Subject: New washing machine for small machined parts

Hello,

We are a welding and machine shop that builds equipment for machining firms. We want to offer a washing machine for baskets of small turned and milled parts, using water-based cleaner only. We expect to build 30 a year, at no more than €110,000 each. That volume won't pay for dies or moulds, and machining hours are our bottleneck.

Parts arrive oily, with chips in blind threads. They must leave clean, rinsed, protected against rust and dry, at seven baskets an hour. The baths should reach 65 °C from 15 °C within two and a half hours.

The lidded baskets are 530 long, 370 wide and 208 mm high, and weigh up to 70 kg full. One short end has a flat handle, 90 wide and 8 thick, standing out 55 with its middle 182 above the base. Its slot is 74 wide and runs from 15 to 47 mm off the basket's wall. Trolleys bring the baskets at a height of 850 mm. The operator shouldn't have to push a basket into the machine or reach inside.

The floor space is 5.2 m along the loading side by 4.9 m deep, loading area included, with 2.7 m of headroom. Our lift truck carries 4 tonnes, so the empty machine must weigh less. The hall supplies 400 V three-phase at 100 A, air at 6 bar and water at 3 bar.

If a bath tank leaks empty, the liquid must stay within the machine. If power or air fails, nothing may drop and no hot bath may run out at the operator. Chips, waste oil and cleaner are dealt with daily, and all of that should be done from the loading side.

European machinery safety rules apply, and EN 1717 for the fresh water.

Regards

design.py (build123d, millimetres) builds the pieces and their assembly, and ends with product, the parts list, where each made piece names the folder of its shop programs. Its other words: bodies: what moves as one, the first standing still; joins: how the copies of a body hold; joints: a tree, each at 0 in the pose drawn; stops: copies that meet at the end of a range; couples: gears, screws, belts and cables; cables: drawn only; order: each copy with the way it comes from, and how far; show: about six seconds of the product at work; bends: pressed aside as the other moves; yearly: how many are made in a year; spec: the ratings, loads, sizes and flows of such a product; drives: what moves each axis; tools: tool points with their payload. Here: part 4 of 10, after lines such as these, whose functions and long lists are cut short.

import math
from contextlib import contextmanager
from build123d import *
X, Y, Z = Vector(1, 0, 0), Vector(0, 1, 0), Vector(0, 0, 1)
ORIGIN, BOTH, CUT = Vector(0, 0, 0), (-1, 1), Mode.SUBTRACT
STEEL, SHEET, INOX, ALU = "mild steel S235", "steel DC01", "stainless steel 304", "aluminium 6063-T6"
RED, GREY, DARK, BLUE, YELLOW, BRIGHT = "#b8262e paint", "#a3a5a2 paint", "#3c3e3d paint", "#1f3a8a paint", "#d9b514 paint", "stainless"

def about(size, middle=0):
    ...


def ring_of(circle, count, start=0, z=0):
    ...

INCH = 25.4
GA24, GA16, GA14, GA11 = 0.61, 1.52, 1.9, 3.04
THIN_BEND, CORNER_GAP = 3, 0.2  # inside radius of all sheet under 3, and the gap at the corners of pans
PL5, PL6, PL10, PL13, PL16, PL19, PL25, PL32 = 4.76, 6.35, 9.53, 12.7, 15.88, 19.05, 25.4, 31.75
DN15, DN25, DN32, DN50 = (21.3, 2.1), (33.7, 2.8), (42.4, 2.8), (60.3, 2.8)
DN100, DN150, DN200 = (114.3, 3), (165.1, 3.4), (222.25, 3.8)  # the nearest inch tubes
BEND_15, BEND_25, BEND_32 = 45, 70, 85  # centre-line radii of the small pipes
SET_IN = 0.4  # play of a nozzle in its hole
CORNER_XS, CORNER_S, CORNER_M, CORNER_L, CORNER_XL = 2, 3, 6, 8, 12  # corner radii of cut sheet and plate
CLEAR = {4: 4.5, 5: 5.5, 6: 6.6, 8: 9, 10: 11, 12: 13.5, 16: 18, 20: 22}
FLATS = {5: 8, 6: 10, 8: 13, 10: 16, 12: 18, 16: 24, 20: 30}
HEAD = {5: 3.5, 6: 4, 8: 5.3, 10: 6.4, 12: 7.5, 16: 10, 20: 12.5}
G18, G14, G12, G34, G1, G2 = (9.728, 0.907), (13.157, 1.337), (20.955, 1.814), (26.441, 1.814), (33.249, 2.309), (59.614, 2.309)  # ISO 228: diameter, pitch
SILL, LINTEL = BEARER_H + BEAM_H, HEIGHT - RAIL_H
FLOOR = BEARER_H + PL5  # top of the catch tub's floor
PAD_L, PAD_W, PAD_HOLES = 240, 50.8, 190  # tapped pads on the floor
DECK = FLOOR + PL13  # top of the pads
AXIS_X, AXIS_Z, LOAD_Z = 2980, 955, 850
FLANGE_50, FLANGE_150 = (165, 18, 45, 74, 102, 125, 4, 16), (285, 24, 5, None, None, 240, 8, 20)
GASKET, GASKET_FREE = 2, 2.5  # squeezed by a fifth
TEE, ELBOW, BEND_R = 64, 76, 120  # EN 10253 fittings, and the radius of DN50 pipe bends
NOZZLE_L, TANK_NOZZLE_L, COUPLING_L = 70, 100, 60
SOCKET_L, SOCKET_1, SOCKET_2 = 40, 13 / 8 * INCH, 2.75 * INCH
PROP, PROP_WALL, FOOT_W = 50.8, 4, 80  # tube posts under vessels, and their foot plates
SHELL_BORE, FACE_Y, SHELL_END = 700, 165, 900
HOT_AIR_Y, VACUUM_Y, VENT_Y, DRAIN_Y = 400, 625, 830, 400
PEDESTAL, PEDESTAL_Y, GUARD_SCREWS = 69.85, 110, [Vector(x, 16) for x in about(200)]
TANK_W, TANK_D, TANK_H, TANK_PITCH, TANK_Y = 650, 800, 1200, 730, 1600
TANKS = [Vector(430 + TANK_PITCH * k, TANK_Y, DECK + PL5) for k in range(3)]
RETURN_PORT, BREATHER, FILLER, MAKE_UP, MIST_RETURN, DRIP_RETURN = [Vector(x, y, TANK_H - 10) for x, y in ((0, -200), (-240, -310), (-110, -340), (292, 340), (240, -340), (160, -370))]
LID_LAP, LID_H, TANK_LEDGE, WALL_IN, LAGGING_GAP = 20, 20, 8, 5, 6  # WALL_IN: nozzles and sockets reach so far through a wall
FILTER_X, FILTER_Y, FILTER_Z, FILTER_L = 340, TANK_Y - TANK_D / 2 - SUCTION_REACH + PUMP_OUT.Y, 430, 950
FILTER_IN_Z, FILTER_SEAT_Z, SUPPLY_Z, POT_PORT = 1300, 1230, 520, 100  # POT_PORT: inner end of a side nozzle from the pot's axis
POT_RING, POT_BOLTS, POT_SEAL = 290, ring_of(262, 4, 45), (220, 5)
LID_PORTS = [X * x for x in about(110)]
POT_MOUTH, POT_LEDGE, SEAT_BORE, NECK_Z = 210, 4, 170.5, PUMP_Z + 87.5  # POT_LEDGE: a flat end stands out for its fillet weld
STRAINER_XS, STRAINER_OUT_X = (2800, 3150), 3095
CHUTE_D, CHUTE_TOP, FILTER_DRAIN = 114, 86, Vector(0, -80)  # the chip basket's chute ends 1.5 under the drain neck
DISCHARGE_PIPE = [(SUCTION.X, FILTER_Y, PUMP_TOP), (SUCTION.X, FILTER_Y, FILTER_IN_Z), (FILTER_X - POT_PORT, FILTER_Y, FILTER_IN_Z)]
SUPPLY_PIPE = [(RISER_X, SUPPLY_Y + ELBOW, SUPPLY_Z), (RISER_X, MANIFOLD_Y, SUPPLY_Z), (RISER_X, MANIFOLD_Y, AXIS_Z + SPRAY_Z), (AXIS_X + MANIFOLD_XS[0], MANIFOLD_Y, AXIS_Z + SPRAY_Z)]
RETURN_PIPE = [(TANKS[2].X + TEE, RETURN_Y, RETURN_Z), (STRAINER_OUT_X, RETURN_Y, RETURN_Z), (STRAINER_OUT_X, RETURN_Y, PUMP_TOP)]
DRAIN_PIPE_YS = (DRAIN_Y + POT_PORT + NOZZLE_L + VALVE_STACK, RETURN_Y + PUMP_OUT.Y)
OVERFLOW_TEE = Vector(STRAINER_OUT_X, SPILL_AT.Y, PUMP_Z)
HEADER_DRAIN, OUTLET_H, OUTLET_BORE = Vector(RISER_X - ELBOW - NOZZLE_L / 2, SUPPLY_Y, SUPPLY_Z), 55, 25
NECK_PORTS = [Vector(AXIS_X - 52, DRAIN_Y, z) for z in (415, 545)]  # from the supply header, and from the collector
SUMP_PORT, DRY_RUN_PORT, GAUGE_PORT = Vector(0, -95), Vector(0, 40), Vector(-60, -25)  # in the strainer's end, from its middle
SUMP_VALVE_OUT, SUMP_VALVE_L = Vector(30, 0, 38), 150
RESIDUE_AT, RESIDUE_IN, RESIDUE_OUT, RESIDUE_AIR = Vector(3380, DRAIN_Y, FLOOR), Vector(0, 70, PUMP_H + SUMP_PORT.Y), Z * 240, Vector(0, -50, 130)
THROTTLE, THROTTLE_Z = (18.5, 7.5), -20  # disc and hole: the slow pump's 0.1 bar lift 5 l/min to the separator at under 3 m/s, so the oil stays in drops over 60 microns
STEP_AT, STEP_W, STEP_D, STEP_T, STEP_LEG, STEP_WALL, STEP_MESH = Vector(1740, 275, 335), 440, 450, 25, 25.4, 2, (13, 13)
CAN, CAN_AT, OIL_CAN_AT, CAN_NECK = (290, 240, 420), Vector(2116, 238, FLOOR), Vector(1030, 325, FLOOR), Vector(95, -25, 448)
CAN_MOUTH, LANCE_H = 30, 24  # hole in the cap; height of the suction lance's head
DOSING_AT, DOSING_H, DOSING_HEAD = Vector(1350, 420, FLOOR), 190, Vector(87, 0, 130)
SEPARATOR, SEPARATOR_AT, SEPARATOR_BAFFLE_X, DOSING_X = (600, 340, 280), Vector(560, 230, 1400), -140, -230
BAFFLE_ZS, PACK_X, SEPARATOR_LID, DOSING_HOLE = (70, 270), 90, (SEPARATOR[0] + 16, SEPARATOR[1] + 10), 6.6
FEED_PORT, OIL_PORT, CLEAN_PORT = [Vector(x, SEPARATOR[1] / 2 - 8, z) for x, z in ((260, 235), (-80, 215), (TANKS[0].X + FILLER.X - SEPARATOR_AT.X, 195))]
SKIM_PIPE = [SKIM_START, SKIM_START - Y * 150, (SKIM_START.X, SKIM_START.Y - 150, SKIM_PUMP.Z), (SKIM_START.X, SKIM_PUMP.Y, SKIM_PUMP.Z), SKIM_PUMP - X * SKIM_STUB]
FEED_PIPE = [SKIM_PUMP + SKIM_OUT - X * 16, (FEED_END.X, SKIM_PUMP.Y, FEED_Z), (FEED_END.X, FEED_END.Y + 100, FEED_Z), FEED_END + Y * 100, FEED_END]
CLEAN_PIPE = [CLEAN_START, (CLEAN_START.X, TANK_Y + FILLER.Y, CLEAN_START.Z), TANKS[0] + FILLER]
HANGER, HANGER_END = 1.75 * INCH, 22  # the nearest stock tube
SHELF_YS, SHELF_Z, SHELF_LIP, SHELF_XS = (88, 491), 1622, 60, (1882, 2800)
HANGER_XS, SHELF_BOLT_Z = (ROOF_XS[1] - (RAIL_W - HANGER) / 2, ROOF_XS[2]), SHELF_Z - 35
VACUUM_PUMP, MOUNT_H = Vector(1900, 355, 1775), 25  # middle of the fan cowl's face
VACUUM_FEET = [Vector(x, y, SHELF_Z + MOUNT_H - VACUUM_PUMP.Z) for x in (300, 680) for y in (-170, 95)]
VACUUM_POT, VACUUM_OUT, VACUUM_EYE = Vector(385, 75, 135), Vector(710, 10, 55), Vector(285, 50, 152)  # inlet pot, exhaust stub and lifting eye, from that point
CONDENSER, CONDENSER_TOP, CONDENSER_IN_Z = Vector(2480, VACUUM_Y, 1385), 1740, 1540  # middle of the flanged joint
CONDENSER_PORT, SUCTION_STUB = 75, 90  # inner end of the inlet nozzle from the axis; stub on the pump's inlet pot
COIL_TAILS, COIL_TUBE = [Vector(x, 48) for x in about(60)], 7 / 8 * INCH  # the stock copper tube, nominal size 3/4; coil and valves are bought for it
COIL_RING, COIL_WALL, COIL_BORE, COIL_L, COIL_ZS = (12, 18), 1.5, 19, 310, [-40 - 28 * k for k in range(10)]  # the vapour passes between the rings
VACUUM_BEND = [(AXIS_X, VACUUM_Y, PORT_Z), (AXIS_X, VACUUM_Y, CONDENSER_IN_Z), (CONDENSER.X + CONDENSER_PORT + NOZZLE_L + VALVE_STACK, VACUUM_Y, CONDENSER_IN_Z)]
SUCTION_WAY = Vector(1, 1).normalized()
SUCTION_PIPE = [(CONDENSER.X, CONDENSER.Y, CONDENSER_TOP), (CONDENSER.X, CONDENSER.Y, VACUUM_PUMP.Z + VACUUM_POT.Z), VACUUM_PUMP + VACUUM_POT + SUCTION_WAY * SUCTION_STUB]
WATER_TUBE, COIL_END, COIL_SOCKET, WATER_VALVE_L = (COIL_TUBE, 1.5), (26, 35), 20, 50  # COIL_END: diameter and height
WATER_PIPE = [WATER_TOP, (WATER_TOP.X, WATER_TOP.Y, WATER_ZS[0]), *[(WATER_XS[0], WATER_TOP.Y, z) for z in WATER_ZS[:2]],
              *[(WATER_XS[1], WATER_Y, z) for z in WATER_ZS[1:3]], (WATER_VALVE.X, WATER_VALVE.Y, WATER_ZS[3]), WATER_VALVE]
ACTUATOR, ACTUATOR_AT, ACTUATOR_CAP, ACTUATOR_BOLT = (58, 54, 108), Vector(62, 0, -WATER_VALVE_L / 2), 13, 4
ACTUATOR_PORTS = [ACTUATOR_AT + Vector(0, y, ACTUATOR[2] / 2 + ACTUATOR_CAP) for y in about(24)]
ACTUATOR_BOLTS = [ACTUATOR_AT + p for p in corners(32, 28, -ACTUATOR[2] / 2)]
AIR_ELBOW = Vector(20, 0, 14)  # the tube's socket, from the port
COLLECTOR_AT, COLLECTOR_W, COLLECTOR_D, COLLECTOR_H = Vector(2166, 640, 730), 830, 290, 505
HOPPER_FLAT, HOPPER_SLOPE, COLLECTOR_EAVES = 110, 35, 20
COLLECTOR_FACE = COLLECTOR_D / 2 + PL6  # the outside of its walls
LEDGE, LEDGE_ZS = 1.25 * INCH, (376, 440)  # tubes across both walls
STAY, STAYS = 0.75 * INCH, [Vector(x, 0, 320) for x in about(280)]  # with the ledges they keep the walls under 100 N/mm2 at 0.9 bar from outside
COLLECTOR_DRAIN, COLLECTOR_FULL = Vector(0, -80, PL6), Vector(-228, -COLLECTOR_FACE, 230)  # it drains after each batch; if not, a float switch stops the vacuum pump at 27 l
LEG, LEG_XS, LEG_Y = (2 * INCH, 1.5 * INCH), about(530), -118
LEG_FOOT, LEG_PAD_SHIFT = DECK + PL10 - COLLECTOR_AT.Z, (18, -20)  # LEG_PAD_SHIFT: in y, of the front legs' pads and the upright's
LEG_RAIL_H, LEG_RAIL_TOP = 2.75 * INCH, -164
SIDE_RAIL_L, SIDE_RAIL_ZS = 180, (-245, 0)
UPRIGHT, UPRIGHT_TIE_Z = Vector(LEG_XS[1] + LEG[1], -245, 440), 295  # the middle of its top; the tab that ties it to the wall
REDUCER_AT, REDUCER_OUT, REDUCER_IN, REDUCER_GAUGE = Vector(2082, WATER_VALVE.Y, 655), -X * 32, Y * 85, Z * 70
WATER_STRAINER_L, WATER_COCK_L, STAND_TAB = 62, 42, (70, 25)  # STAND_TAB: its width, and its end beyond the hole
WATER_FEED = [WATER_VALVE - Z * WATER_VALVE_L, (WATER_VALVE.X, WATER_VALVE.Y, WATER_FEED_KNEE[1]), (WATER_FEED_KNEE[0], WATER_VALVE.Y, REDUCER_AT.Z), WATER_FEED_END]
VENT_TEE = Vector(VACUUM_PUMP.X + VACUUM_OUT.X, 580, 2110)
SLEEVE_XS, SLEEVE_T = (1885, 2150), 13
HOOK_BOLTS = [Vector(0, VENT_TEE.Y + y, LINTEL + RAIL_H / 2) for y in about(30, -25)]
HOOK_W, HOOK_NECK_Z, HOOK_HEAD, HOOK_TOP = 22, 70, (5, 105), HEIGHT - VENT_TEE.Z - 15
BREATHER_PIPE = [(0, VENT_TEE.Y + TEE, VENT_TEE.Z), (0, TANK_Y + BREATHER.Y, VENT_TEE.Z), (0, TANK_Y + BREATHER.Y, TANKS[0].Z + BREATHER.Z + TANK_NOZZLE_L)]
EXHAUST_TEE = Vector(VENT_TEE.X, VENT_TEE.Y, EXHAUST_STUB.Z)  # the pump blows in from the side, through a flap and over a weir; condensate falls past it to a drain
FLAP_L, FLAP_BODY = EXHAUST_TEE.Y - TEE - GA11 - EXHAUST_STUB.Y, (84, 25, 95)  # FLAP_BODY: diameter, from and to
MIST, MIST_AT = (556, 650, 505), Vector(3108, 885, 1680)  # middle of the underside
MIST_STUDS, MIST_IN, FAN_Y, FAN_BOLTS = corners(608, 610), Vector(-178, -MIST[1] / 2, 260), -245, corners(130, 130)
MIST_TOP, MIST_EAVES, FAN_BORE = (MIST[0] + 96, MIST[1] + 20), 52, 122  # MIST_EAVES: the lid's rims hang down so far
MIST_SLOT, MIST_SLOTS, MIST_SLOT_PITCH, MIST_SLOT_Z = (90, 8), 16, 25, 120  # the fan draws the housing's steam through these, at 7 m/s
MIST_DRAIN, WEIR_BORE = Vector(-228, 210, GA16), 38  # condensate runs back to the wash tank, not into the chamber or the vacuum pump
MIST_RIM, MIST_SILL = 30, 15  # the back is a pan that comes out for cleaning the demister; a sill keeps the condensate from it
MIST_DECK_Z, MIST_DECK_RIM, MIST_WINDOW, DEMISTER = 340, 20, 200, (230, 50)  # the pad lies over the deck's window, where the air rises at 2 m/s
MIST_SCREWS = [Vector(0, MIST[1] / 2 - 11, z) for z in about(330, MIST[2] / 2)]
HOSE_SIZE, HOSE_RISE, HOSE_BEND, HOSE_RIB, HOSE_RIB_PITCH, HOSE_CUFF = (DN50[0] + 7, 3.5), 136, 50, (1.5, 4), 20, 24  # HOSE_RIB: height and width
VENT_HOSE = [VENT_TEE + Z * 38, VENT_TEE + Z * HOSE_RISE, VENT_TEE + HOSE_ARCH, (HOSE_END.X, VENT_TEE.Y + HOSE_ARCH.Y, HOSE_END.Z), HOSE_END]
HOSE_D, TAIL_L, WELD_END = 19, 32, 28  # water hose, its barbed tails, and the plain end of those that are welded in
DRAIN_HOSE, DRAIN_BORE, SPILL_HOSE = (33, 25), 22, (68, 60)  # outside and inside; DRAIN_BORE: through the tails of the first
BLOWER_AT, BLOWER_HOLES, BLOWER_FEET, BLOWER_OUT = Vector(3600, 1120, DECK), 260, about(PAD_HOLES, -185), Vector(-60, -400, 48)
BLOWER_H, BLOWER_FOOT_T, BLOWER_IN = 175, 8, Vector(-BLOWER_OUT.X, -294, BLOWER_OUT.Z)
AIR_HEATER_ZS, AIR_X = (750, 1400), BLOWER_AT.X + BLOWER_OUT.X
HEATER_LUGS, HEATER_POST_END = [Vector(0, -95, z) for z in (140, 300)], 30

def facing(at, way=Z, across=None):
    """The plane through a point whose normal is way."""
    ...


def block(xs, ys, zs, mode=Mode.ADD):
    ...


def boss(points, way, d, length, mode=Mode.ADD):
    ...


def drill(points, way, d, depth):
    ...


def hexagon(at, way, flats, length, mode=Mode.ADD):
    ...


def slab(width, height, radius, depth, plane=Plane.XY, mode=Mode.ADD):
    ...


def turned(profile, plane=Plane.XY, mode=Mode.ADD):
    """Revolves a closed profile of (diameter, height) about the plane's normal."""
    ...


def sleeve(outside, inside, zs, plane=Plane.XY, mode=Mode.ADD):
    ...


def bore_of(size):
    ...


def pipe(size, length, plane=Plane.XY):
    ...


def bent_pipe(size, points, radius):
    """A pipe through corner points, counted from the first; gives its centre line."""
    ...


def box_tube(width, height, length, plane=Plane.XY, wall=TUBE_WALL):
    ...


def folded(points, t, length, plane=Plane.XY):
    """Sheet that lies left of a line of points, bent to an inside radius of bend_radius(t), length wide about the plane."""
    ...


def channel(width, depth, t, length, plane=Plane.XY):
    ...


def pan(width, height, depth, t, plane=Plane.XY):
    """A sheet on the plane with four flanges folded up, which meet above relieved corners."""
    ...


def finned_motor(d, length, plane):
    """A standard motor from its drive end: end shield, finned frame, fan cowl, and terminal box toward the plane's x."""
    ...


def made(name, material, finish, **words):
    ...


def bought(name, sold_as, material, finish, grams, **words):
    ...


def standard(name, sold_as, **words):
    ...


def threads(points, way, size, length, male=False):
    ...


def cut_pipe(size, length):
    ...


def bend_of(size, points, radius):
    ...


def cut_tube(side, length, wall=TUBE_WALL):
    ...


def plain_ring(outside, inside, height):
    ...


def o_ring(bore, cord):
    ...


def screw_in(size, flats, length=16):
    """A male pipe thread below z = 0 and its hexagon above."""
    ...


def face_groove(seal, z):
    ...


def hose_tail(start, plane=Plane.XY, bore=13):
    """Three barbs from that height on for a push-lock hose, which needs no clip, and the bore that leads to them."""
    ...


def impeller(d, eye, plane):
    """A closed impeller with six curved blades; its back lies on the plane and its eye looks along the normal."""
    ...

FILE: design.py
@made("Throttle disc", INOX, BRIGHT)
def make_throttle_disc():
    return plain_ring(*THROTTLE, GA16)


@bought("Feed elbow", "compression elbow G1/2 female to 21.3", "stainless steel 316", BRIGHT, 160, threads=threads([Z * (THROTTLE_Z + GA16)], -Z, G12, 14 + GA16))
def make_feed_elbow():
    with BuildPart() as elbow:
        turned([(0, -34), (29, -34), (29, 10), (20, 15), (0, 15)])
        boss([ORIGIN], -X, 27, 36)
        turned([(0, -34), (G12[0], -34), (G12[0], THROTTLE_Z + GA16), (15.5, THROTTLE_Z + GA16), (15.5, 9), (0, 9)], mode=CUT)
        turned([(0, 0), (15, 0), (15, 16), (DN15[0], 16), (DN15[0], 36), (0, 36)], facing(ORIGIN, -X), CUT)
    return elbow.part


# ---------------------------------------------------------------- filters, strainer and liquid pipes

@made("Filter post", INOX, BRIGHT)
def make_filter_post():
    return cut_tube(PROP, FILTER_Z - DECK - 2 * PL10, PROP_WALL)


@made("Filter shell", INOX, BRIGHT)
def make_filter_shell():
    with BuildPart() as shell:
        pipe(DN200, FILTER_L)
        drill([Z * (FILTER_IN_Z - FILTER_Z)], -X, DN50[0] + SET_IN, DN200[0])
        drill([Z * (SUPPLY_Z - FILTER_Z)], -Y, DN50[0] + SET_IN, DN200[0])
    return shell.part


def pot_end():
    return plain_ring(DN200[0] + 2 * POT_LEDGE, 0, PL10)


@made("Pot end", INOX, BRIGHT)
def make_pot_end():
    with BuildPart() as end:
        add(pot_end())
        drill([FILTER_DRAIN], Z, G1[0], PL10)  # G1
    return end.part


@made("Strainer end", INOX, BRIGHT)
def make_strainer_end():
    with BuildPart() as end:
        add(pot_end())
        drill([DRY_RUN_PORT, GAUGE_PORT], Z, G1[0], PL10)  # G1
        drill([SUMP_PORT], Z, DRAIN_BORE, PL10)
    return end.part


@made("Basket seat", INOX, BRIGHT)
def make_basket_seat():
    return plain_ring(bore_of(DN200) - SET_IN, SEAT_BORE, PL6)


@made("Strainer seat", INOX, BRIGHT)
def make_strainer_seat():
    with BuildPart() as seat:
        add(make_basket_seat())
        block((0, DN200[0]), about(CHUTE_D + 1), (0, PL6), CUT)  # the chip basket's chute passes, and its lugs stay here
    return seat.part


@made("Pot ring", INOX, BRIGHT)
def make_pot_ring():
    with BuildPart() as ring:
        sleeve(POT_RING, POT_MOUTH, (0, PL19))
        face_groove(POT_SEAL, PL19)
        drill(POT_BOLTS, Z, 12, PL19)  # M12
    return ring.part


@made("Pot lid", INOX, BRIGHT)
def make_pot_lid():
    with BuildPart() as lid:
        boss([ORIGIN], Z, POT_RING, PL13)
        drill(POT_BOLTS, Z, CLEAR[12], PL13)
        drill(LID_PORTS, Z, G14[0], PL13)  # G1/4
    return lid.part


@bought("Filter gauge", "glycerine-filled stainless manometer, dial 63, 0 to 6 bar, G1/4 below", "stainless steel 316", BRIGHT, 160, threads=threads([ORIGIN], -Z, G14, 11, True))
def make_filter_gauge():
    with BuildPart() as gauge:
        screw_in(G14, 17, 11)
        boss([ORIGIN], Z, 14, 25)
        turned([(0, -12), (63, -12), (63, 10), (68, 10), (68, 18), (58, 18), (58, 16), (0, 16)], facing(Z * 52, -Y))
        drill([-Z * 11], Z, 4, 25)
    return gauge.part


@bought("Bleed cock", "bleed valve G1/4 with wing handle", "stainless steel 316", BRIGHT, 60, threads=threads([ORIGIN], -Z, G14, 11, True))
def make_bleed_cock():
    with BuildPart() as cock:
        screw_in(G14, 17, 11)
        boss([ORIGIN], Z, 14, 32)
        boss([Z * 22], -Y, 7, 22)  # spout
        slab(30, 5, 2, 10, Plane.XY.offset(32))
        drill([-Z * 11], Z, 5, 25)
    return cock.part


@standard("Pot seal", "ORING 220x5", material="rubber FKM")
def make_pot_seal():
    return o_ring(*POT_SEAL)


def slotted_basket(length):
    turned([(0, -length), (170, -length), (170, 0), (196, 0), (196, 3), (167, 3), (167, 1.5 - length), (0, 1.5 - length)])
    with Locations((0, 0, -length / 2)):
        with PolarLocations(84, 16):
            Box(10, 6, length - 50, mode=CUT)


@bought("Filter basket", "perforated support basket size 2 with 50 micron bag", INOX, BRIGHT, 2200)
def make_filter_basket():
    with BuildPart() as basket:
        slotted_basket(740)
    return basket.part


@bought("Chip basket", "perforated strainer basket 170 x 250 with side inlet chute", INOX, BRIGHT, 900)
def make_chip_basket():
    inlet = Vector(CHUTE_TOP, 0, STRAINER_XS[0] - AXIS_X)
    with BuildPart() as basket:
        slotted_basket(250)
        boss([inlet], -X, CHUTE_D, 30)
        drill([inlet], -X, CHUTE_D - 3, 30)
        sleeve(196, 192, (3, PL19))  # collar that the lid holds
        for side in BOTH:
            block((62, 76), (side * (CHUTE_D / 2 - 6), side * CHUTE_D / 2), (-PL6, 1))  # lugs that keep the inlet on top
    return basket.part


@made("Strainer shell", INOX, BRIGHT)
def make_strainer_shell():
    with BuildPart() as shell:
        pipe(DN200, STRAINER_XS[1] - STRAINER_XS[0], facing(ORIGIN, X, -Z))
        drill([X * (AXIS_X - STRAINER_XS[0])], Z, DN100[0] + SET_IN, DN200[0])
        drill([X * (STRAINER_OUT_X - STRAINER_XS[0])], Y, DN50[0] + SET_IN, DN200[0])
    return shell.part


@made("Drain neck", INOX, BRIGHT)
def make_drain_neck():
    with BuildPart() as neck:
        pipe(DN100, AXIS_Z - SHELL_BORE / 2 - NECK_Z)
        drill([Z * (p.Z - NECK_Z) for p in NECK_PORTS], -X, DN25[0] + SET_IN, DN100[0])
    return neck.part


@bought("Drain stub", "weld-on hose tail 33.7 for 25 mm hose", INOX, BRIGHT, 150)
def make_drain_stub():
    with BuildPart() as stub:
        boss([ORIGIN], Z, DN25[0], WELD_END)
        hose_tail(WELD_END, bore=DRAIN_HOSE[1])
    return stub.part


@made("Header sump", INOX, BRIGHT)
def make_header_sump():
    with BuildPart() as spool:
        pipe(DN50, NOZZLE_L, facing(-X * NOZZLE_L / 2, X))
        drill([ORIGIN], -Z, OUTLET_BORE, DN50[0])
    return spool.part


@bought("Weld outlet", "saddled weld-on outlet G1 for 60.3 pipe", INOX, BRIGHT, 190, threads=threads([-Z * OUTLET_H], Z, G1, 20))
def make_weld_outlet():
    with BuildPart() as outlet:
        sleeve(44, OUTLET_BORE, (-OUTLET_H, 0))
        drill([-X * DN50[0] / 2], X, DN50[0], DN50[0])
        drill([-Z * OUTLET_H], Z, G1[0], 20)  # G1
    return outlet.part


@bought("Sump valve", "right-angle seat valve G1, vacuum-tight, with 25 mm hose tail and spring-return pneumatic actuator 50", "stainless steel 316", BRIGHT, 1300, threads=threads([ORIGIN], -Z, G1, 16, True))
def make_sump_valve():
    with BuildPart() as valve:
        screw_in(G1, 41)
        turned([(0, 12), (46, 12), (46, 62), (26, 62), (26, 82), (64, 88), (64, SUMP_VALVE_L - 6), (52, SUMP_VALVE_L), (0, SUMP_VALVE_L)])
        boss([SUMP_VALVE_OUT], -X, 34, SUMP_VALVE_OUT.X)
        hose_tail(0, facing(SUMP_VALVE_OUT, X), DRAIN_HOSE[1])
        drill([-Z * 16], Z, 24, 36)
    return valve.part


@bought("Residue pump", "air-operated double diaphragm pump, PTFE diaphragms, 30 l/min, runs dry, with hose tails", "stainless steel 316", BRIGHT, 5200)
def make_residue_pump():
    with BuildPart() as pump:
        slab(PAD_L - 10, PAD_W, CORNER_L, 10)
        drill([X * x for x in about(PAD_HOLES)], Z, CLEAR[10], 10)
        turned([(0, -70), (90, -70), (140, -50), (140, -30), (90, -30), (90, 30), (140, 30), (140, 50), (90, 70), (0, 70)], facing(Z * RESIDUE_AIR.Z, X))  # two chambers and the air motor
        boss([X * x for x in about(110)], Z, 28, RESIDUE_OUT.Z - 25)
        boss([(-75, 0, z) for z in (RESIDUE_IN.Z, RESIDUE_OUT.Z - 25)], X, 38, 150)  # manifolds
        boss([RESIDUE_IN], -Y, 32, RESIDUE_IN.Y)
        boss([RESIDUE_OUT], -Z, 22, 25)
        boss([RESIDUE_AIR], Y, 14, 10)
        hose_tail(0, facing(RESIDUE_IN, Y), DRAIN_HOSE[1])
        hose_tail(0, facing(RESIDUE_OUT))
    return pump.part


@made("Header end", INOX, BRIGHT)
def make_header_end():
    return plain_ring(DN50[0], DN15[0] + SET_IN, PL5)


@made("Drain pipe", INOX, BRIGHT)
def make_drain_pipe():
    return cut_pipe(DN50, DRAIN_PIPE_YS[1] - OVERFLOW_TEE.Y - TEE)


@made("Header pipe", INOX, BRIGHT)
def make_header_pipe():
    return cut_pipe(DN50, TANK_PITCH - 2 * TEE)


@made("Discharge pipe", INOX, BRIGHT)
def make_discharge_pipe():
    return bend_of(DN50, DISCHARGE_PIPE, BEND_R)


@made("Supply pipe", INOX, BRIGHT)
def make_supply_pipe():
    return bend_of(DN50, SUPPLY_PIPE, BEND_R)


@made("Return pipe", INOX, BRIGHT)
def make_return_pipe():
    return bend_of(DN50, RETURN_PIPE, BEND_R)


# ---------------------------------------------------------------- oil separator

@made("Separator post", INOX, BRIGHT)
def make_separator_post():
    return cut_tube(PEDESTAL, SEPARATOR_AT.Z - DECK - PL10)


@made("Separator trough", INOX, BRIGHT)
def make_separator_trough():
    with BuildPart() as trough:
        channel(SEPARATOR[1], SEPARATOR[2], GA11, SEPARATOR[0], Plane.YZ)
        for port, size in ((FEED_PORT, DN15), (OIL_PORT, DN15), (CLEAN_PORT, DN25)):
            drill([port], Y, size[0] + SET_IN, 10)
    return trough.part


@made("Separator end", INOX, BRIGHT)
def make_separator_end():
    with BuildPart() as end:
        slab(SEPARATOR[1], SEPARATOR[2], CORNER_S, GA11)
    return end.part


@made("Separator baffle", INOX, BRIGHT)
def make_separator_baffle():
    with BuildPart() as baffle:
        slab(SEPARATOR[1] - 2 * GA11, BAFFLE_ZS[1] - BAFFLE_ZS[0], 0, GA11)
    return baffle.part


@made("Separator lid", INOX, BRIGHT)
def make_separator_lid():
    with BuildPart() as lid:
        pan(*SEPARATOR_LID, LID_H, GA16, facing(Z * GA16, -Z))
        drill([X * DOSING_X], Z, DOSING_HOLE, GA16)
    return lid.part


@bought("Plate pack", "coalescing plate pack 240 x 324 x 180", "PP-GF30", "black plastic", 2700)
def make_plate_pack():  # glass-filled, so that it doesn't float
    with BuildPart() as pack:
        block(about(240), about(324), (0, 180))
        for k in range(9):
            block(about(240), about(316), (3 + 19.6 * k, 20 + 19.6 * k), CUT)
    return pack.part


@made("Skim pipe", INOX, BRIGHT)
def make_skim_pipe():
    return bend_of(DN25, SKIM_PIPE, BEND_25)


@made("Feed pipe", INOX, BRIGHT)
def make_feed_pipe():
    return bend_of(DN15, FEED_PIPE, BEND_15)


@made("Clean pipe", INOX, BRIGHT)
def make_clean_pipe():
    return bend_of(DN25, CLEAN_PIPE, BEND_25)


# ---------------------------------------------------------------- step, canisters and dosing

@bought("Step grating", "pressed grating 440 x 450 x 25, mesh 33", STEEL, "zinc steel", 4200)
def make_step_grating():
    pitch = [(size - 3) / count for size, count in zip((STEP_W, STEP_D), STEP_MESH)]
    with BuildPart() as grating:
        slab(STEP_W, STEP_D, 0, -STEP_T)
        with GridLocations(*pitch, *STEP_MESH):
            Box(pitch[0] - 3, pitch[1] - 3, 3 * STEP_T, mode=CUT)
    return grating.part


@made("Step leg", STEEL, "zinc steel")
def make_step_leg():
    return cut_tube(STEP_LEG, STEP_AT.Z - STEP_T - FLOOR, STEP_WALL)


@bought("Canister", "stacking canister 25 l with cap", "HDPE", "#1428b4 plastic", 1200)
def make_canister():
    length, width, height = CAN
    with BuildPart() as can:
        block(about(length), about(width), (0, height))
        fillet(can.edges(), 36)
        slab(length - 70, 120, 30, -22, facing((0, 0, height)), CUT)  # well under the handle
        drill([(CAN_NECK.X, CAN_NECK.Y, height)], -Z, 130, 22)  # sunk shoulder round the neck
        with BuildSketch(Plane.XZ):
            with Locations((-30, height - 16)):
                RectangleRounded(170, 80, 28)
                RectangleRounded(134, 48, 16, mode=CUT)
        extrude(amount=13, both=True)
        boss([CAN_NECK], -Z, 66, 55)
        with Locations((0, 0, (height - 58) / 2 + 3)):
            room = Box(length - 6, width - 6, height - 58, mode=Mode.PRIVATE)
        add(room.fillet(33, room.edges()), mode=CUT)
        drill([CAN_NECK], -Z, CAN_MOUTH, 110)
    return can.part


@bought("Suction lance", "suction lance for 25 l canisters with foot valve and low-level reed contact, 24 V", "PVC", "#c9c7b8 plastic", 190)
def make_suction_lance():
    foot, plug = 10 - CAN_NECK.Z, CAN_MOUTH - SET_IN
    with BuildPart() as lance:
        turned([(4, foot), (26, foot), (26, foot + 60), (20, foot + 60), (20, -25), (plug, -25), (plug, 0), (56, 0), (56, 10), (8, 10), (8, LANCE_H), (4, LANCE_H)])
    return lance.part


@bought("Dosing pump", "solenoid dosing pump 230 V 20 W, 6 l/h, on its stand", "PP", "#24407c plastic", 3200)
def make_dosing_pump():
    with BuildPart() as pump:
        slab(PAD_L - 10, 90, 8, 10)
        drill([X * x for x in about(PAD_HOLES)], Z, CLEAR[10], 10)
        slab(130, 90, 12, DOSING_H)
        boss([(65, 0, DOSING_HEAD.Z)], X, 70, 40)  # dosing head
        boss([DOSING_HEAD - Z * 50], Z, 18, 100)
    return pump.part


# ---------------------------------------------------------------- shelf and vacuum set

@made("Shelf hanger", STEEL, GREY)
def make_shelf_hanger():
    with BuildPart() as hanger:
        box_tube(HANGER, HANGER, LINTEL - SHELF_BOLT_Z + HANGER_END, Plane.XY.offset(-HANGER_END))
        drill([ORIGIN], Y, CLEAR[10], HANGER)
    return hanger.part


@made("Shelf", STEEL, DARK)
def make_shelf():
    middle = Vector(sum(SHELF_XS) / 2, sum(SHELF_YS) / 2, SHELF_Z)
    with BuildPart() as shelf:
        pan(SHELF_XS[1] - SHELF_XS[0], SHELF_YS[1] - SHELF_YS[0], SHELF_LIP, GA11, facing(ORIGIN, -Z))
        drill([Vector(x, 0, SHELF_BOLT_Z) - middle for x in HANGER_XS], Y, CLEAR[10], SHELF_YS[1])
        drill([VACUUM_PUMP + p - middle for p in VACUUM_FEET], -Z, CLEAR[8], MOUNT_H + GA11)
    return shelf.part


@bought("Rubber mount", "rubber buffer 40 x 25, two studs M8", "rubber NR", "black rubber", 70, threads=threads([ORIGIN], -Z, 8, 14, True) + threads([Z * MOUNT_H], Z, 8, 12, True))
def make_rubber_mount():  # its studs are steel
    with BuildPart() as mount:
        boss([ORIGIN], Z, 40, MOUNT_H)
        boss([-Z * 14], Z, 8, MOUNT_H + 26)
    return mount.part


VANE_PUMP = "oil-sealed rotary vane vacuum pump 100 m3/h with motor 400 V 3 kW, 1450 rpm"


@bought("Vacuum motor cowl", VANE_PUMP, SHEET, "#8f8b82 paint", 900)
def make_vacuum_motor_cowl():
    with BuildPart() as cowl:
        with BuildSketch(Plane.XY):
            with BuildLine():
                Polyline((50, 110), (122, 110), (122, 0), (0, 0), (0, 86))
                RadiusArc((0, 86), (50, 110), 66)
            make_face()
        revolve(axis=Axis.X)
        turned([(0, 2), (168, 2), (210, 50), (210, 122), (0, 122)], Plane.YZ, CUT)
        with Locations(*[(0, 10 * i, 10 * j) for i in range(-7, 8) for j in range(-7, 8) if 2.1 < math.hypot(i, j) < 7.7]):
            Box(6, 8, 8, mode=CUT)  # air inlet grille
        for p in ring_of(2, 4):  # screws at the rim
            boss([(112, 109 * p.X, 109 * p.Y)], Vector(0, p.X, p.Y), 9, 4)
    return cowl.part


@bought("Vacuum motor", VANE_PUMP, ALU, "#2b2b2b paint", 24000)
def make_vacuum_motor():
    with BuildPart() as motor:
        with BuildSketch(Plane.YZ.offset(110)):
            Circle(88)
            with PolarLocations(95, 32):
                Rectangle(20, 4)
            Circle(105, mode=Mode.INTERSECT)
        extrude(amount=135)
        turned([(0, 20), (150, 20), (170, 110), (170, 245), (205, 245), (205, 262), (0, 262)], Plane.YZ)
        slab(100, 100, 10, 60, facing((180, 70, 0), Y))  # terminal box
        drill([X * 262], -X, 28.1, 140)
    return motor.part


@bought("Vacuum pump body", VANE_PUMP, "cast iron", "#a8a492 paint", 44000, threads=threads(VACUUM_FEET, Z, 8, 14))
def make_vacuum_pump_body():
    with BuildPart() as body:
        boss([X * 262], X, 200, 340)
        slab(185, 240, 14, 518, facing((262, -132, 92), X))  # oil box
        boss([(262, -58, z) for z in (130, 192)], -X, 16, 5)
        for x in (VACUUM_FEET[0].X, VACUUM_FEET[-1].X):
            block(about(50, x), (-195, 120), (VACUUM_FEET[0].Z, VACUUM_FEET[0].Z + 22))
            block(about(40, x), (-150, 40), (VACUUM_FEET[0].Z, 0))
        turned([(0, -90), (72, -90), (72, 45), (104, 45), (104, 60), (80, 60), (80, 66), (104, 66), (104, 81), (0, 81)], facing(VACUUM_POT))  # inlet filter
        for p in ring_of(86, 4, 45):  # its lid's screws
            hexagon(VACUUM_POT + p + Z * 81, Z, FLATS[6], HEAD[6])
        boss([VACUUM_EYE - Z * 16], -Z, 25, 70)
        sleeve(45, 25, about(10), facing(VACUUM_EYE, Y))
        boss([VACUUM_POT], SUCTION_WAY, DN32[0], SUCTION_STUB)
        boss([VACUUM_OUT], -Y, DN50[0], 55)
        drill(VACUUM_FEET, Z, 8, 14)
        turned([(0, 262), (28.1, 262), (28.1, 340), (150, 340), (150, 560), (0, 560)], Plane.YZ, CUT)
        drill([VACUUM_POT], SUCTION_WAY, bore_of(DN32), SUCTION_STUB)
        drill([VACUUM_POT + Z * 25], -Z, 40, 130)
        drill([VACUUM_OUT], -Y, bore_of(DN50), 110)
        block((500, 760), (-205, -55), (0, 190), CUT)
    return body.part


@bought("Vacuum pump rotor", VANE_PUMP, "steel C45", "steel", 9000)
def make_vacuum_pump_rotor():
    with BuildPart() as rotor:
        turned([(0, 122), (28, 122), (28, 341), (110, 341), (110, 559), (0, 559)], Plane.YZ)
        block((341, 559), about(6), about(149))
    return rotor.part


@made("Vacuum bend", INOX, BRIGHT)
def make_vacuum_bend():
    return bend_of(DN50, VACUUM_BEND, BEND_R)


CONDENSER_FOOT, NECK_TOP = CONDENSER.Z + GASKET / 2 + FLANGE_150[2], CONDENSER.Z - GASKET / 2 - FLANGE_150[2]
BLACK = "#1d1e20 paint"


@made("Condenser shell", INOX, BLACK)
def make_condenser_shell():
    with BuildPart() as shell:
        pipe(DN150, CONDENSER_TOP - CONDENSER_FOOT, facing(ORIGIN, Z, Y))
        drill([Z * (CONDENSER_IN_Z - CONDENSER_FOOT)], X, DN50[0] + SET_IN, DN150[0])
    return shell.part


@made("Condenser head", INOX, BLACK)
def make_condenser_head():
    with BuildPart() as head:
        sleeve(DN150[0] + 2 * POT_LEDGE, DN32[0] + SET_IN, (0, PL6))
        drill(COIL_TAILS, Z, COIL_END[0] + SET_IN, PL6)
    return head.part


@bought("Cooling coil", "cooling coil 140 x 310 of ten flat-tube rings on two headers, with an ASME B16.22 solder cup for 7/8 in tube and a hose tail", INOX, BRIGHT, 3100)
def make_cooling_coil():
    with BuildPart() as coil:
        boss([p - Z * COIL_L for p in COIL_TAILS], Z, COIL_END[0], COIL_L + COIL_END[1])
        for wall, mode in ((0, Mode.ADD), (COIL_WALL, CUT)):
            with BuildSketch(Plane.XZ):
                with Locations(*[(COIL_TAILS[0].length, z) for z in COIL_ZS]):
                    Rectangle(COIL_RING[0] - 2 * wall, COIL_RING[1] - 2 * wall)
            revolve(mode=mode)
        drill([p + Z * (3 - COIL_L) for p in COIL_TAILS], Z, COIL_BORE, COIL_L + 23)
        drill([COIL_TAILS[0] + Z * COIL_END[1]], -Z, COIL_TUBE + 0.1, COIL_SOCKET)
        hose_tail(COIL_END[1], facing(COIL_TAILS[1]))
    return coil.part


@made("Suction pipe", INOX, BRIGHT)
def make_suction_pipe():
    return bend_of(DN32, SUCTION_PIPE, BEND_32)


@made("Water pipe", "copper", "copper")
def make_water_pipe():
    return bend_of(WATER_TUBE, WATER_PIPE, BEND_15)


@made("Water feed pipe", "copper", "copper")
def make_water_feed_pipe():
    return bend_of(WATER_TUBE, WATER_FEED, BEND_15)


COOLING_VALVE = "ball valve with ASME B16.51 press ends for 7/8 in tube and spring-return pneumatic actuator 40"


@bought("Water valve", COOLING_VALVE, ALU, "aluminium", 1500)
def make_water_valve():
    width, depth, height = ACTUATOR
    with BuildPart() as valve:
        boss([Z * COIL_SOCKET], -Z, 34, 2 * COIL_SOCKET + WATER_VALVE_L)
        boss([Z * ACTUATOR_AT.Z], X, 26, 40)
        with BuildSketch(facing(ACTUATOR_AT)) as barrel:
            Rectangle(width, depth)
            chamfer(barrel.vertices(), 10)
        extrude(amount=height / 2, both=True)
        slab(30, 68, CORNER_XS, 2, facing(ACTUATOR_AT + Vector(0, -depth / 2, -18), -Y))  # mounting pad
        boss([ACTUATOR_AT + X * width / 2], X, 12, 16)  # shaft end
        drill(ACTUATOR_BOLTS, Z, ACTUATOR_BOLT, height)
        drill([ORIGIN, -Z * (WATER_VALVE_L + COIL_SOCKET)], Z, COIL_TUBE, COIL_SOCKET)
    return valve.part


@bought("Actuator caps", COOLING_VALVE, ALU, BLUE, 220, threads=threads(ACTUATOR_PORTS, -Z, G18, 8))
def make_actuator_caps():
    """Both end caps, and the four bolts that draw them onto the barrel."""
    width, depth, height = ACTUATOR
    with BuildPart() as caps:
        with BuildSketch(facing(ACTUATOR_AT)):
            RectangleRounded(width - 2, depth - 2, 15)
        extrude(amount=height / 2 + ACTUATOR_CAP, both=True)
        fillet(caps.edges().filter_by(Plane.XY), 4)
        slab(width, depth, 0, height, facing(ACTUATOR_AT - Z * height / 2), CUT)
        boss(ACTUATOR_BOLTS, Z, ACTUATOR_BOLT, height)
        for way, z in ((-Z, -ACTUATOR_CAP), (Z, height + ACTUATOR_CAP)):
            boss([p + Z * z for p in ACTUATOR_BOLTS], way, 7, 3)
        drill(ACTUATOR_PORTS, -Z, G18[0], 8)  # G1/8
    return caps.part

@bought("Air elbow", "push-in swivel elbow G1/8 for 6 mm tube", "PBT-GF30", "#2a62c8 plastic", 12, threads=threads([ORIGIN], -Z, G18, 6, True))
def make_air_elbow():
    with BuildPart() as elbow:
        turned([(0, -6), (G18[0], -6), (G18[0], 0), (12, 0), (12, AIR_ELBOW.Z + 4), (8, AIR_ELBOW.Z + 7), (0, AIR_ELBOW.Z + 7)])
        hexagon(ORIGIN, Z, 13, 5)
        turned([(0, 0), (11, 0), (11, AIR_ELBOW.X - 3), (13, AIR_ELBOW.X - 3), (13, AIR_ELBOW.X), (6, AIR_ELBOW.X), (6, 10), (0, 10)], facing(Z * AIR_ELBOW.Z, X))
    return elbow.part


@bought("Pressure reducer", "water inlet set G1/2: pressure reducer at 1.5 bar with gauge port G1/4, Y-strainer and stop cock with an ASME B16.51 press end for 7/8 in tube", "brass CW617N", "brass", 1160,
        threads=threads([REDUCER_IN], -Y, G12, 13) + threads([REDUCER_GAUGE], -Z, G14, 13))
def make_pressure_reducer():
    strainer, cock, leg = REDUCER_OUT - X * 20, REDUCER_OUT - X * WATER_STRAINER_L, -(X + Z).normalized()
    with BuildPart() as body:
        turned([(0, -52), (20, -52), (20, -44), (30, -44), (34, -22), (46, -22), (46, 20), (34, 32), (22, 36), (22, REDUCER_GAUGE.Z), (0, REDUCER_GAUGE.Z)])
        for port, flats in ((REDUCER_OUT, 30), (REDUCER_IN, 30), (REDUCER_GAUGE, 24), (cock, 29)):
            boss([port], -port.normalized(), flats - 3, port.length)
            hexagon(port, -port.normalized(), flats, 8)
        boss([strainer], leg, 22, 42)
        hexagon(strainer + leg * 42, leg, 19, 8)  # the screen's plug
        turned([(0, 0), (24, 0), (24, 12), (34, 12), (34, WATER_COCK_L - 4), (28, WATER_COCK_L), (28, WATER_COCK_L + COIL_SOCKET), (0, WATER_COCK_L + COIL_SOCKET)], facing(cock, -X))
        boss([cock - X * 25], Z, 12, 30)
        block(about(48, cock.X - 25), about(12), (30, 38))  # wing handle
        drill([cock - X * WATER_COCK_L], -X, COIL_TUBE, COIL_SOCKET)
        drill([REDUCER_IN], -Y, G12[0], 15)  # G1/2
        drill([REDUCER_GAUGE], -Z, G14[0], 15)  # G1/4
    return body.part


@made("Stand tab", INOX, GREY)
def make_stand_tab():
    """The hose tail clamps the reducer to one; the other ties the upright to the collector and is plug-welded through its hole."""
    below = REDUCER_AT.Z - COLLECTOR_AT.Z - LEG_RAIL_TOP
    with BuildPart() as tab:
        slab(STAND_TAB[0], below + STAND_TAB[1], CORNER_XS, GA11, facing(Z * (STAND_TAB[1] + below) / 2, Y))
        drill([Z * below], Y, G12[0] + SET_IN, GA11)
    return tab.part


DRAIN_ELBOW = Vector(38, 0, 36)  # its female end, from the male one's shoulder


@bought("Drain elbow", "elbow G1, male and female", "stainless steel 316", BRIGHT, 230, threads=threads([ORIGIN], -Z, G1, 16, True) + threads([DRAIN_ELBOW], -X, G1, 18))
def make_drain_elbow():
    with BuildPart() as elbow:
        turned([(0, -16), (G1[0], -16), (G1[0], 0), (42, 0), (42, DRAIN_ELBOW.Z + 21), (34, DRAIN_ELBOW.Z + 24), (0, DRAIN_ELBOW.Z + 24)])
        boss([DRAIN_ELBOW], -X, 40, DRAIN_ELBOW.X)
        drill([DRAIN_ELBOW], -X, G1[0], 18)
        drill([DRAIN_ELBOW], -X, DRAIN_BORE, DRAIN_ELBOW.X)
        drill([-Z * 16], Z, OUTLET_BORE, DRAIN_ELBOW.Z + 28)
    return elbow.part


@made("Collector neck", INOX, BLACK)
def make_collector_neck():
    return cut_pipe(DN150, NECK_TOP - COLLECTOR_AT.Z - COLLECTOR_H - PL6)


def hopper_rise(x):
    """The height of the collector's underside, so far from its middle."""
    return (abs(x) - HOPPER_FLAT / 2) * math.tan(math.radians(HOPPER_SLOPE))


def collector_line():
    half = [(HOPPER_FLAT / 2, 0), (COLLECTOR_W / 2, hopper_rise(COLLECTOR_W / 2)), (COLLECTOR_W / 2, COLLECTOR_H)]
    return [(-x, z) for x, z in half[::-1]] + half


@made("Collector shell", INOX, BLACK)
def make_collector_shell():
    with BuildPart() as shell:
        folded(collector_line(), PL6, COLLECTOR_D, Plane.XZ)
        drill([COLLECTOR_DRAIN], -Z, SOCKET_1 + SET_IN, PL6)
    return shell.part


@made("Collector wall", INOX, BLACK)
def make_collector_wall():
    """The hole takes the float switch in front, and at the back a plug for flushing"""
    with BuildPart() as wall:
        with BuildSketch(Plane.XZ):
            Polygon(*collector_line(), align=None)
            offset(amount=POT_LEDGE)
            with Locations((0, COLLECTOR_H)):
                Rectangle(2 * COLLECTOR_W, 2 * POT_LEDGE, align=(Align.CENTER, Align.MIN), mode=CUT)
        extrude(amount=PL6, dir=Y)
        drill([COLLECTOR_FULL + Y * COLLECTOR_FACE], Y, SOCKET_1 + SET_IN, PL6)
    return wall.part


@made("Collector top", INOX, BLACK)
def make_collector_top():
    with BuildPart() as top:
        slab(COLLECTOR_W + 2 * POT_LEDGE, 2 * (COLLECTOR_FACE + COLLECTOR_EAVES), CORNER_M, PL6)
        drill([(CONDENSER.X - COLLECTOR_AT.X, CONDENSER.Y - COLLECTOR_AT.Y)], Z, bore_of(DN150), PL6)
    return top.part


@made("Collector ledge", INOX, DARK)
def make_collector_ledge():
    return cut_tube(LEDGE, COLLECTOR_W)


@made("Collector stay", INOX, BRIGHT)
def make_collector_stay():
    with BuildPart() as stay:
        boss([ORIGIN], Z, STAY, COLLECTOR_D)
    return stay.part


@made("Collector leg", INOX, GREY)
def make_collector_leg():
    """Its top is mitred to the hopper's slope."""
    height = hopper_rise(LEG_XS[1]) - LEG_FOOT
    with BuildPart() as leg:
        box_tube(*LEG, height + LEG[0])
        split(bisect_by=facing(Z * height, Z.rotate(Axis.Y, -HOPPER_SLOPE)), keep=Keep.BOTTOM)
    return leg.part


@made("Collector upright", INOX, GREY)
def make_collector_upright():
    with BuildPart() as upright:
        box_tube(*LEG[::-1], UPRIGHT.Z - LEG_FOOT)
    return upright.part


@made("Collector rail", INOX, GREY)
def make_collector_rail():
    with BuildPart() as rail:
        box_tube(LEG[1], LEG_RAIL_H, LEG_XS[1] - LEG_XS[0] - LEG[0])
    return rail.part


@made("Collector side rail", INOX, GREY)
def make_collector_side_rail():
    with BuildPart() as rail:
        box_tube(*LEG[::-1], SIDE_RAIL_L)
    return rail.part


# ---------------------------------------------------------------- vents, mist box and dryer

@made("Vent main", INOX, BRIGHT)
def make_vent_main():
    return cut_pipe(DN50, VENT_TEE.X - TANKS[2].X - BREATHER.X - 2 * TEE - GA11)


@made("Vent weir", INOX, BRIGHT)
def make_vent_weir():
    return plain_ring(DN50[0], WEIR_BORE, GA11)


@made("Pipe hook", INOX, BRIGHT)
def make_pipe_hook():
    seat, back = DN50[0] / 2, DN50[0] / 2 + HOOK_W
    with BuildPart() as hook:
        with BuildSketch(Plane.YZ):
            Circle(back)
            Rectangle(2 * HOOK_TOP, HOOK_TOP, align=(Align.CENTER, Align.MIN), mode=CUT)
            Polygon((-back, 0), (-seat, 0), (-seat, HOOK_NECK_Z), HOOK_HEAD, (HOOK_HEAD[0], HOOK_TOP), (-back, HOOK_TOP), align=None)
            Circle(seat, mode=CUT)
        extrude(amount=PL5, dir=-X)
        drill([(0, p.Y - VENT_TEE.Y, p.Z - VENT_TEE.Z) for p in HOOK_BOLTS], -X, CLEAR[6], PL5)
    return hook.part


@bought("Pipe lagging", "foam pipe insulation half shell 60 x 13", "foam", "black rubber", 45)
def make_pipe_lagging():
    with BuildPart() as shell:
        sleeve(DN50[0] + 2 * SLEEVE_T, DN50[0], (0, SLEEVE_XS[1] - SLEEVE_XS[0]))
        split(bisect_by=Plane.YZ)
    return shell.part


@made("Breather pipe", INOX, BRIGHT)
def make_breather_pipe():
    return bend_of(DN50, BREATHER_PIPE, BEND_R)


@made("Exhaust pipe", INOX, BRIGHT)
def make_exhaust_pipe():
    return cut_pipe(DN50, VENT_TEE.Z - EXHAUST_TEE.Z - 2 * TEE)


@bought("Exhaust flap", "spring non-return flap DN50 with weld ends, FKM seat, opens at 0.01 bar", INOX, BRIGHT, 1100)
def make_exhaust_flap():  # shut while the pump stands; its disc lies inside
    d, start, end = FLAP_BODY
    with BuildPart() as body:
        pipe(DN50, FLAP_L)
        turned([(DN50[0], start), (d, start + 12), (d, end - 12), (DN50[0], end)])
    return body.part


@bought("Vent hose", "wire-ribbed silicone hose 60", "silicone", "#c8501e plastic", 450, flexible=True)
def make_vent_hose():
    with BuildPart() as hose:
        centre = bent_pipe(HOSE_SIZE, VENT_HOSE, HOSE_BEND)
        spots = [run / centre.length for run in range(HOSE_CUFF, int(centre.length) - HOSE_CUFF, HOSE_RIB_PITCH)]
        with BuildSketch(*[Plane(centre @ spot, z_dir=centre % spot) for spot in spots]):
            Circle(HOSE_SIZE[0] / 2 + HOSE_RIB[0])
            Circle(HOSE_SIZE[0] / 2 - HOSE_RIB[0], mode=CUT)
        extrude(amount=HOSE_RIB[1])
    return hose.part


@bought("Hose clip", "worm-drive hose clip DIN 3017 60-80 x 12", INOX, BRIGHT, 30)
def make_hose_clip():
    with BuildPart() as clip:
        sleeve(DN50[0] + 8.4, DN50[0] + 6.8, about(12))
        boss([(DN50[0] / 2 + 9.5, -12, 0)], Y, 11.5, 24)  # worm housing
    return clip.part


@made("Mist box body", INOX, GREY)
def make_mist_box_body():
    with BuildPart() as body:
        channel(MIST[0], MIST[2], GA16, MIST[1], Plane.XZ)
        drill([(AXIS_X - MIST_AT.X, VENT_Y - MIST_AT.Y, 0)], Z, DN50[0] + SET_IN, GA16)
        drill([MIST_DRAIN], -Z, DN15[0] + SET_IN, GA16)
        drill([p - X * MIST[0] / 2 for p in MIST_SCREWS], X, CLEAR[6], MIST[0])
    return body.part


@made("Mist box back", INOX, GREY)
def make_mist_box_back():
    with BuildPart() as end:
        pan(MIST[0] - 2 * GA16, MIST[2] - GA16 - 2 * SET_IN, MIST_RIM, GA11, facing((0, MIST[1] / 2 - MIST_RIM, (MIST[2] + GA16) / 2), Y))
        drill([p - X * MIST[0] / 2 for p in MIST_SCREWS], X, 6, MIST[0])  # M6
    return end.part


@made("Mist box sill", INOX, GREY)
def make_mist_box_sill():
    with BuildPart() as sill:
        slab(MIST[0] - 2 * GA16, MIST_SILL, THIN_BEND, GA11, facing((0, MIST[1] / 2 - MIST_RIM - 1, GA16 + MIST_SILL / 2), -Y))
    return sill.part


@made("Mist box front", INOX, GREY)
def make_mist_box_front():
    with BuildPart() as end:
        slab(MIST[0], MIST[2], CORNER_S, GA16, facing(Z * MIST[2] / 2, Y))
        with BuildSketch(facing(Z * MIST_SLOT_Z, Y)):
            with GridLocations(MIST_SLOT_PITCH, 0, MIST_SLOTS, 1):
                SlotOverall(*MIST_SLOT, rotation=90)
        extrude(amount=GA16, mode=CUT)
        drill([(MIST_IN.X, 0, MIST_IN.Z)], Y, DN50[0] + SET_IN, GA16)
    return end.part


@made("Mist box top", INOX, "#c4c1b0 paint")
def make_mist_box_top():
    with BuildPart() as top:
        channel(MIST_TOP[0], MIST_EAVES, GA11, MIST_TOP[1], facing(Z * GA11, Y))
        drill(MIST_STUDS, Z, CLEAR[10], GA11)
        drill([Y * FAN_Y], Z, FAN_BORE, GA11)
        drill([p + Y * FAN_Y for p in FAN_BOLTS], Z, 6, GA11)  # M6
    return top.part


@made("Mist box deck", INOX, BRIGHT)
def make_mist_box_deck():
    short = MIST_RIM + 1  # it ends before the back, as the sill does
    with BuildPart() as deck:
        channel(MIST[0] - 2 * GA16, MIST_DECK_RIM, GA16, MIST[1] - short, facing(-Y * short / 2, Y))
        slab(MIST_WINDOW, MIST_WINDOW, CORNER_M, -GA16, mode=CUT)
    return deck.part


@made("Mist box stud", STEEL, GREY)
def make_mist_box_stud():
    with BuildPart() as stud:
        sleeve(INCH, 10, (0, LINTEL - MIST_AT.Z - MIST[2] - GA11))  # M10
    return stud.part


@bought("Demister pad", "knitted wire demister pad 230 x 230 x 50 in a frame with a locating rim", INOX, "grey steel", 900)
def make_demister_pad():
    side, height = DEMISTER
    with BuildPart() as mat:
        slab(side, side, 0, height)
        slab(MIST_WINDOW - 2, MIST_WINDOW - 2, CORNER_M, -8)
        with GridLocations(24, 0, 8, 1):
            Box(20, MIST_WINDOW - 12, 2 * height, mode=CUT)
    return mat.part


FAN, BLOWER = "flanged duct fan 125 with guard grille and motor 230 V 90 W, 300 m3/h", "side channel blower with motor 400 V 2.2 kW, 210 m3/h, 270 mbar, outlet 60.3"


@bought("Exhaust fan case", FAN, "galvanised steel DX51D", "zinc steel", 2400)
def make_exhaust_fan_case():
    with BuildPart() as case:
        slab(160, 160, 10, 3)
        turned([(0, 0), (125, 0), (125, 45), (240, 85), (240, 165), (125, 205), (125, 235), (0, 235)])
        turned([(0, 0), (FAN_BORE, 0), (FAN_BORE, 46), (237, 86), (237, 164), (FAN_BORE, 204), (FAN_BORE, 235), (0, 235)], mode=CUT)
        block(about(238), about(8), (135, 160))
        for d in range(14, 122, 16):  # outlet grille
            sleeve(d, d - 4, (233, 235))
        for across, along in ((124, 3), (3, 124)):
            block(about(across), about(along), (231, 233))
        boss([Z * 125], Z, 80, 45)
        drill([Z * 125], Z, 12.1, 35)
        drill(FAN_BOLTS, Z, CLEAR[6], 3)
    return case.part


@bought("Exhaust fan wheel", FAN, "PA6-GF30", "black plastic", 400)
def make_exhaust_fan_wheel():
    with BuildPart() as wheel:
        impeller(190, 110, facing(Z * 115, -Z))
        boss([Z * 115], Z, 12, 45)
    return wheel.part


BLOWER_AXIS = facing(Z * BLOWER_H, -Y, Z)
BLOWER_MOTOR, BLOWER_MOTOR_FACE = (174, 246), BLOWER_AXIS.offset(100)


@bought("Blower case", BLOWER, ALU, "#8d9296 paint", 22000, threads=threads([BLOWER_IN], Y, G2, 22))
def make_blower_case():
    with BuildPart() as case:
        turned([(0, 0), (290, 0), (334, 25), (334, 75), (290, 100), (0, 100)], BLOWER_AXIS)
        finned_motor(*BLOWER_MOTOR, BLOWER_MOTOR_FACE)
        block(about(BLOWER_HOLES + 35), (BLOWER_FEET[0] - 13, BLOWER_FEET[1] + 13), (0, BLOWER_FOOT_T))
        drill([(x, y, 0) for x in about(BLOWER_HOLES) for y in BLOWER_FEET], Z, 12, BLOWER_FOOT_T)
        ports = [(side * BLOWER_OUT.X, -40, BLOWER_OUT.Z) for side in BOTH]
        boss(ports, -Y, 88, -BLOWER_IN.Y - 40)  # silencers
        boss([BLOWER_OUT], Y, DN50[0], 110)
        drill(ports, -Y, bore_of(DN50), 400)
        drill([BLOWER_IN], Y, G2[0], 22)  # G2
        turned([(0, 25), (310, 25), (310, 75), (24.1, 75), (24.1, 220), (0, 220)], BLOWER_AXIS, CUT)
    return case.part


@bought("Blower wheel", BLOWER, ALU, "aluminium", 3000)
def make_blower_wheel():
    with BuildPart() as wheel:
        with BuildSketch(BLOWER_AXIS.offset(38)):
            Circle(105)
            with PolarLocations(122, 24):
                Rectangle(46, 3)
        extrude(amount=24)
        boss([(0, -62, BLOWER_H)], -Y, 24, 158)
    return wheel.part


@bought("Intake filter", "air intake filter G2 with pleated element, 210 m3/h", SHEET, "zinc steel", 650, threads=threads([ORIGIN], -Z, G2, 16, True))
def make_intake_filter():
    with BuildPart() as cage:
        screw_in(G2, 70)
        boss([Z * 12], Z, 96, 190)
        turned([(0, -16), (52, -16), (52, 14), (92, 14), (92, 200), (0, 200)], mode=CUT)
        with Locations(Z * 107), PolarLocations(47, 24):
            Box(8, 6, 160, mode=CUT)
    return cage.part


@bought("Air heater", "in-line air heater 400 V 9000 W with thermostat and thermal cut-out, ends 60.3", INOX, BRIGHT, 11000, threads=threads(HEATER_LUGS, Y, 8, 16))
def make_air_heater():
    length = AIR_HEATER_ZS[1] - AIR_HEATER_ZS[0]
    with BuildPart() as heater:
        turned([(0, 0), (DN50[0], 0), (DN50[0], 55), (160, 100), (160, length - 100), (DN50[0], length - 55), (DN50[0], length), (0, length)])
        slab(100, 140, 8, 130, facing(Z * 220, X))
        boss(HEATER_LUGS, Y, 30, 25)
        drill(HEATER_LUGS, Y, 8, 16)
        drill([ORIGIN], Z, bore_of(DN50), length)
    return heater.part
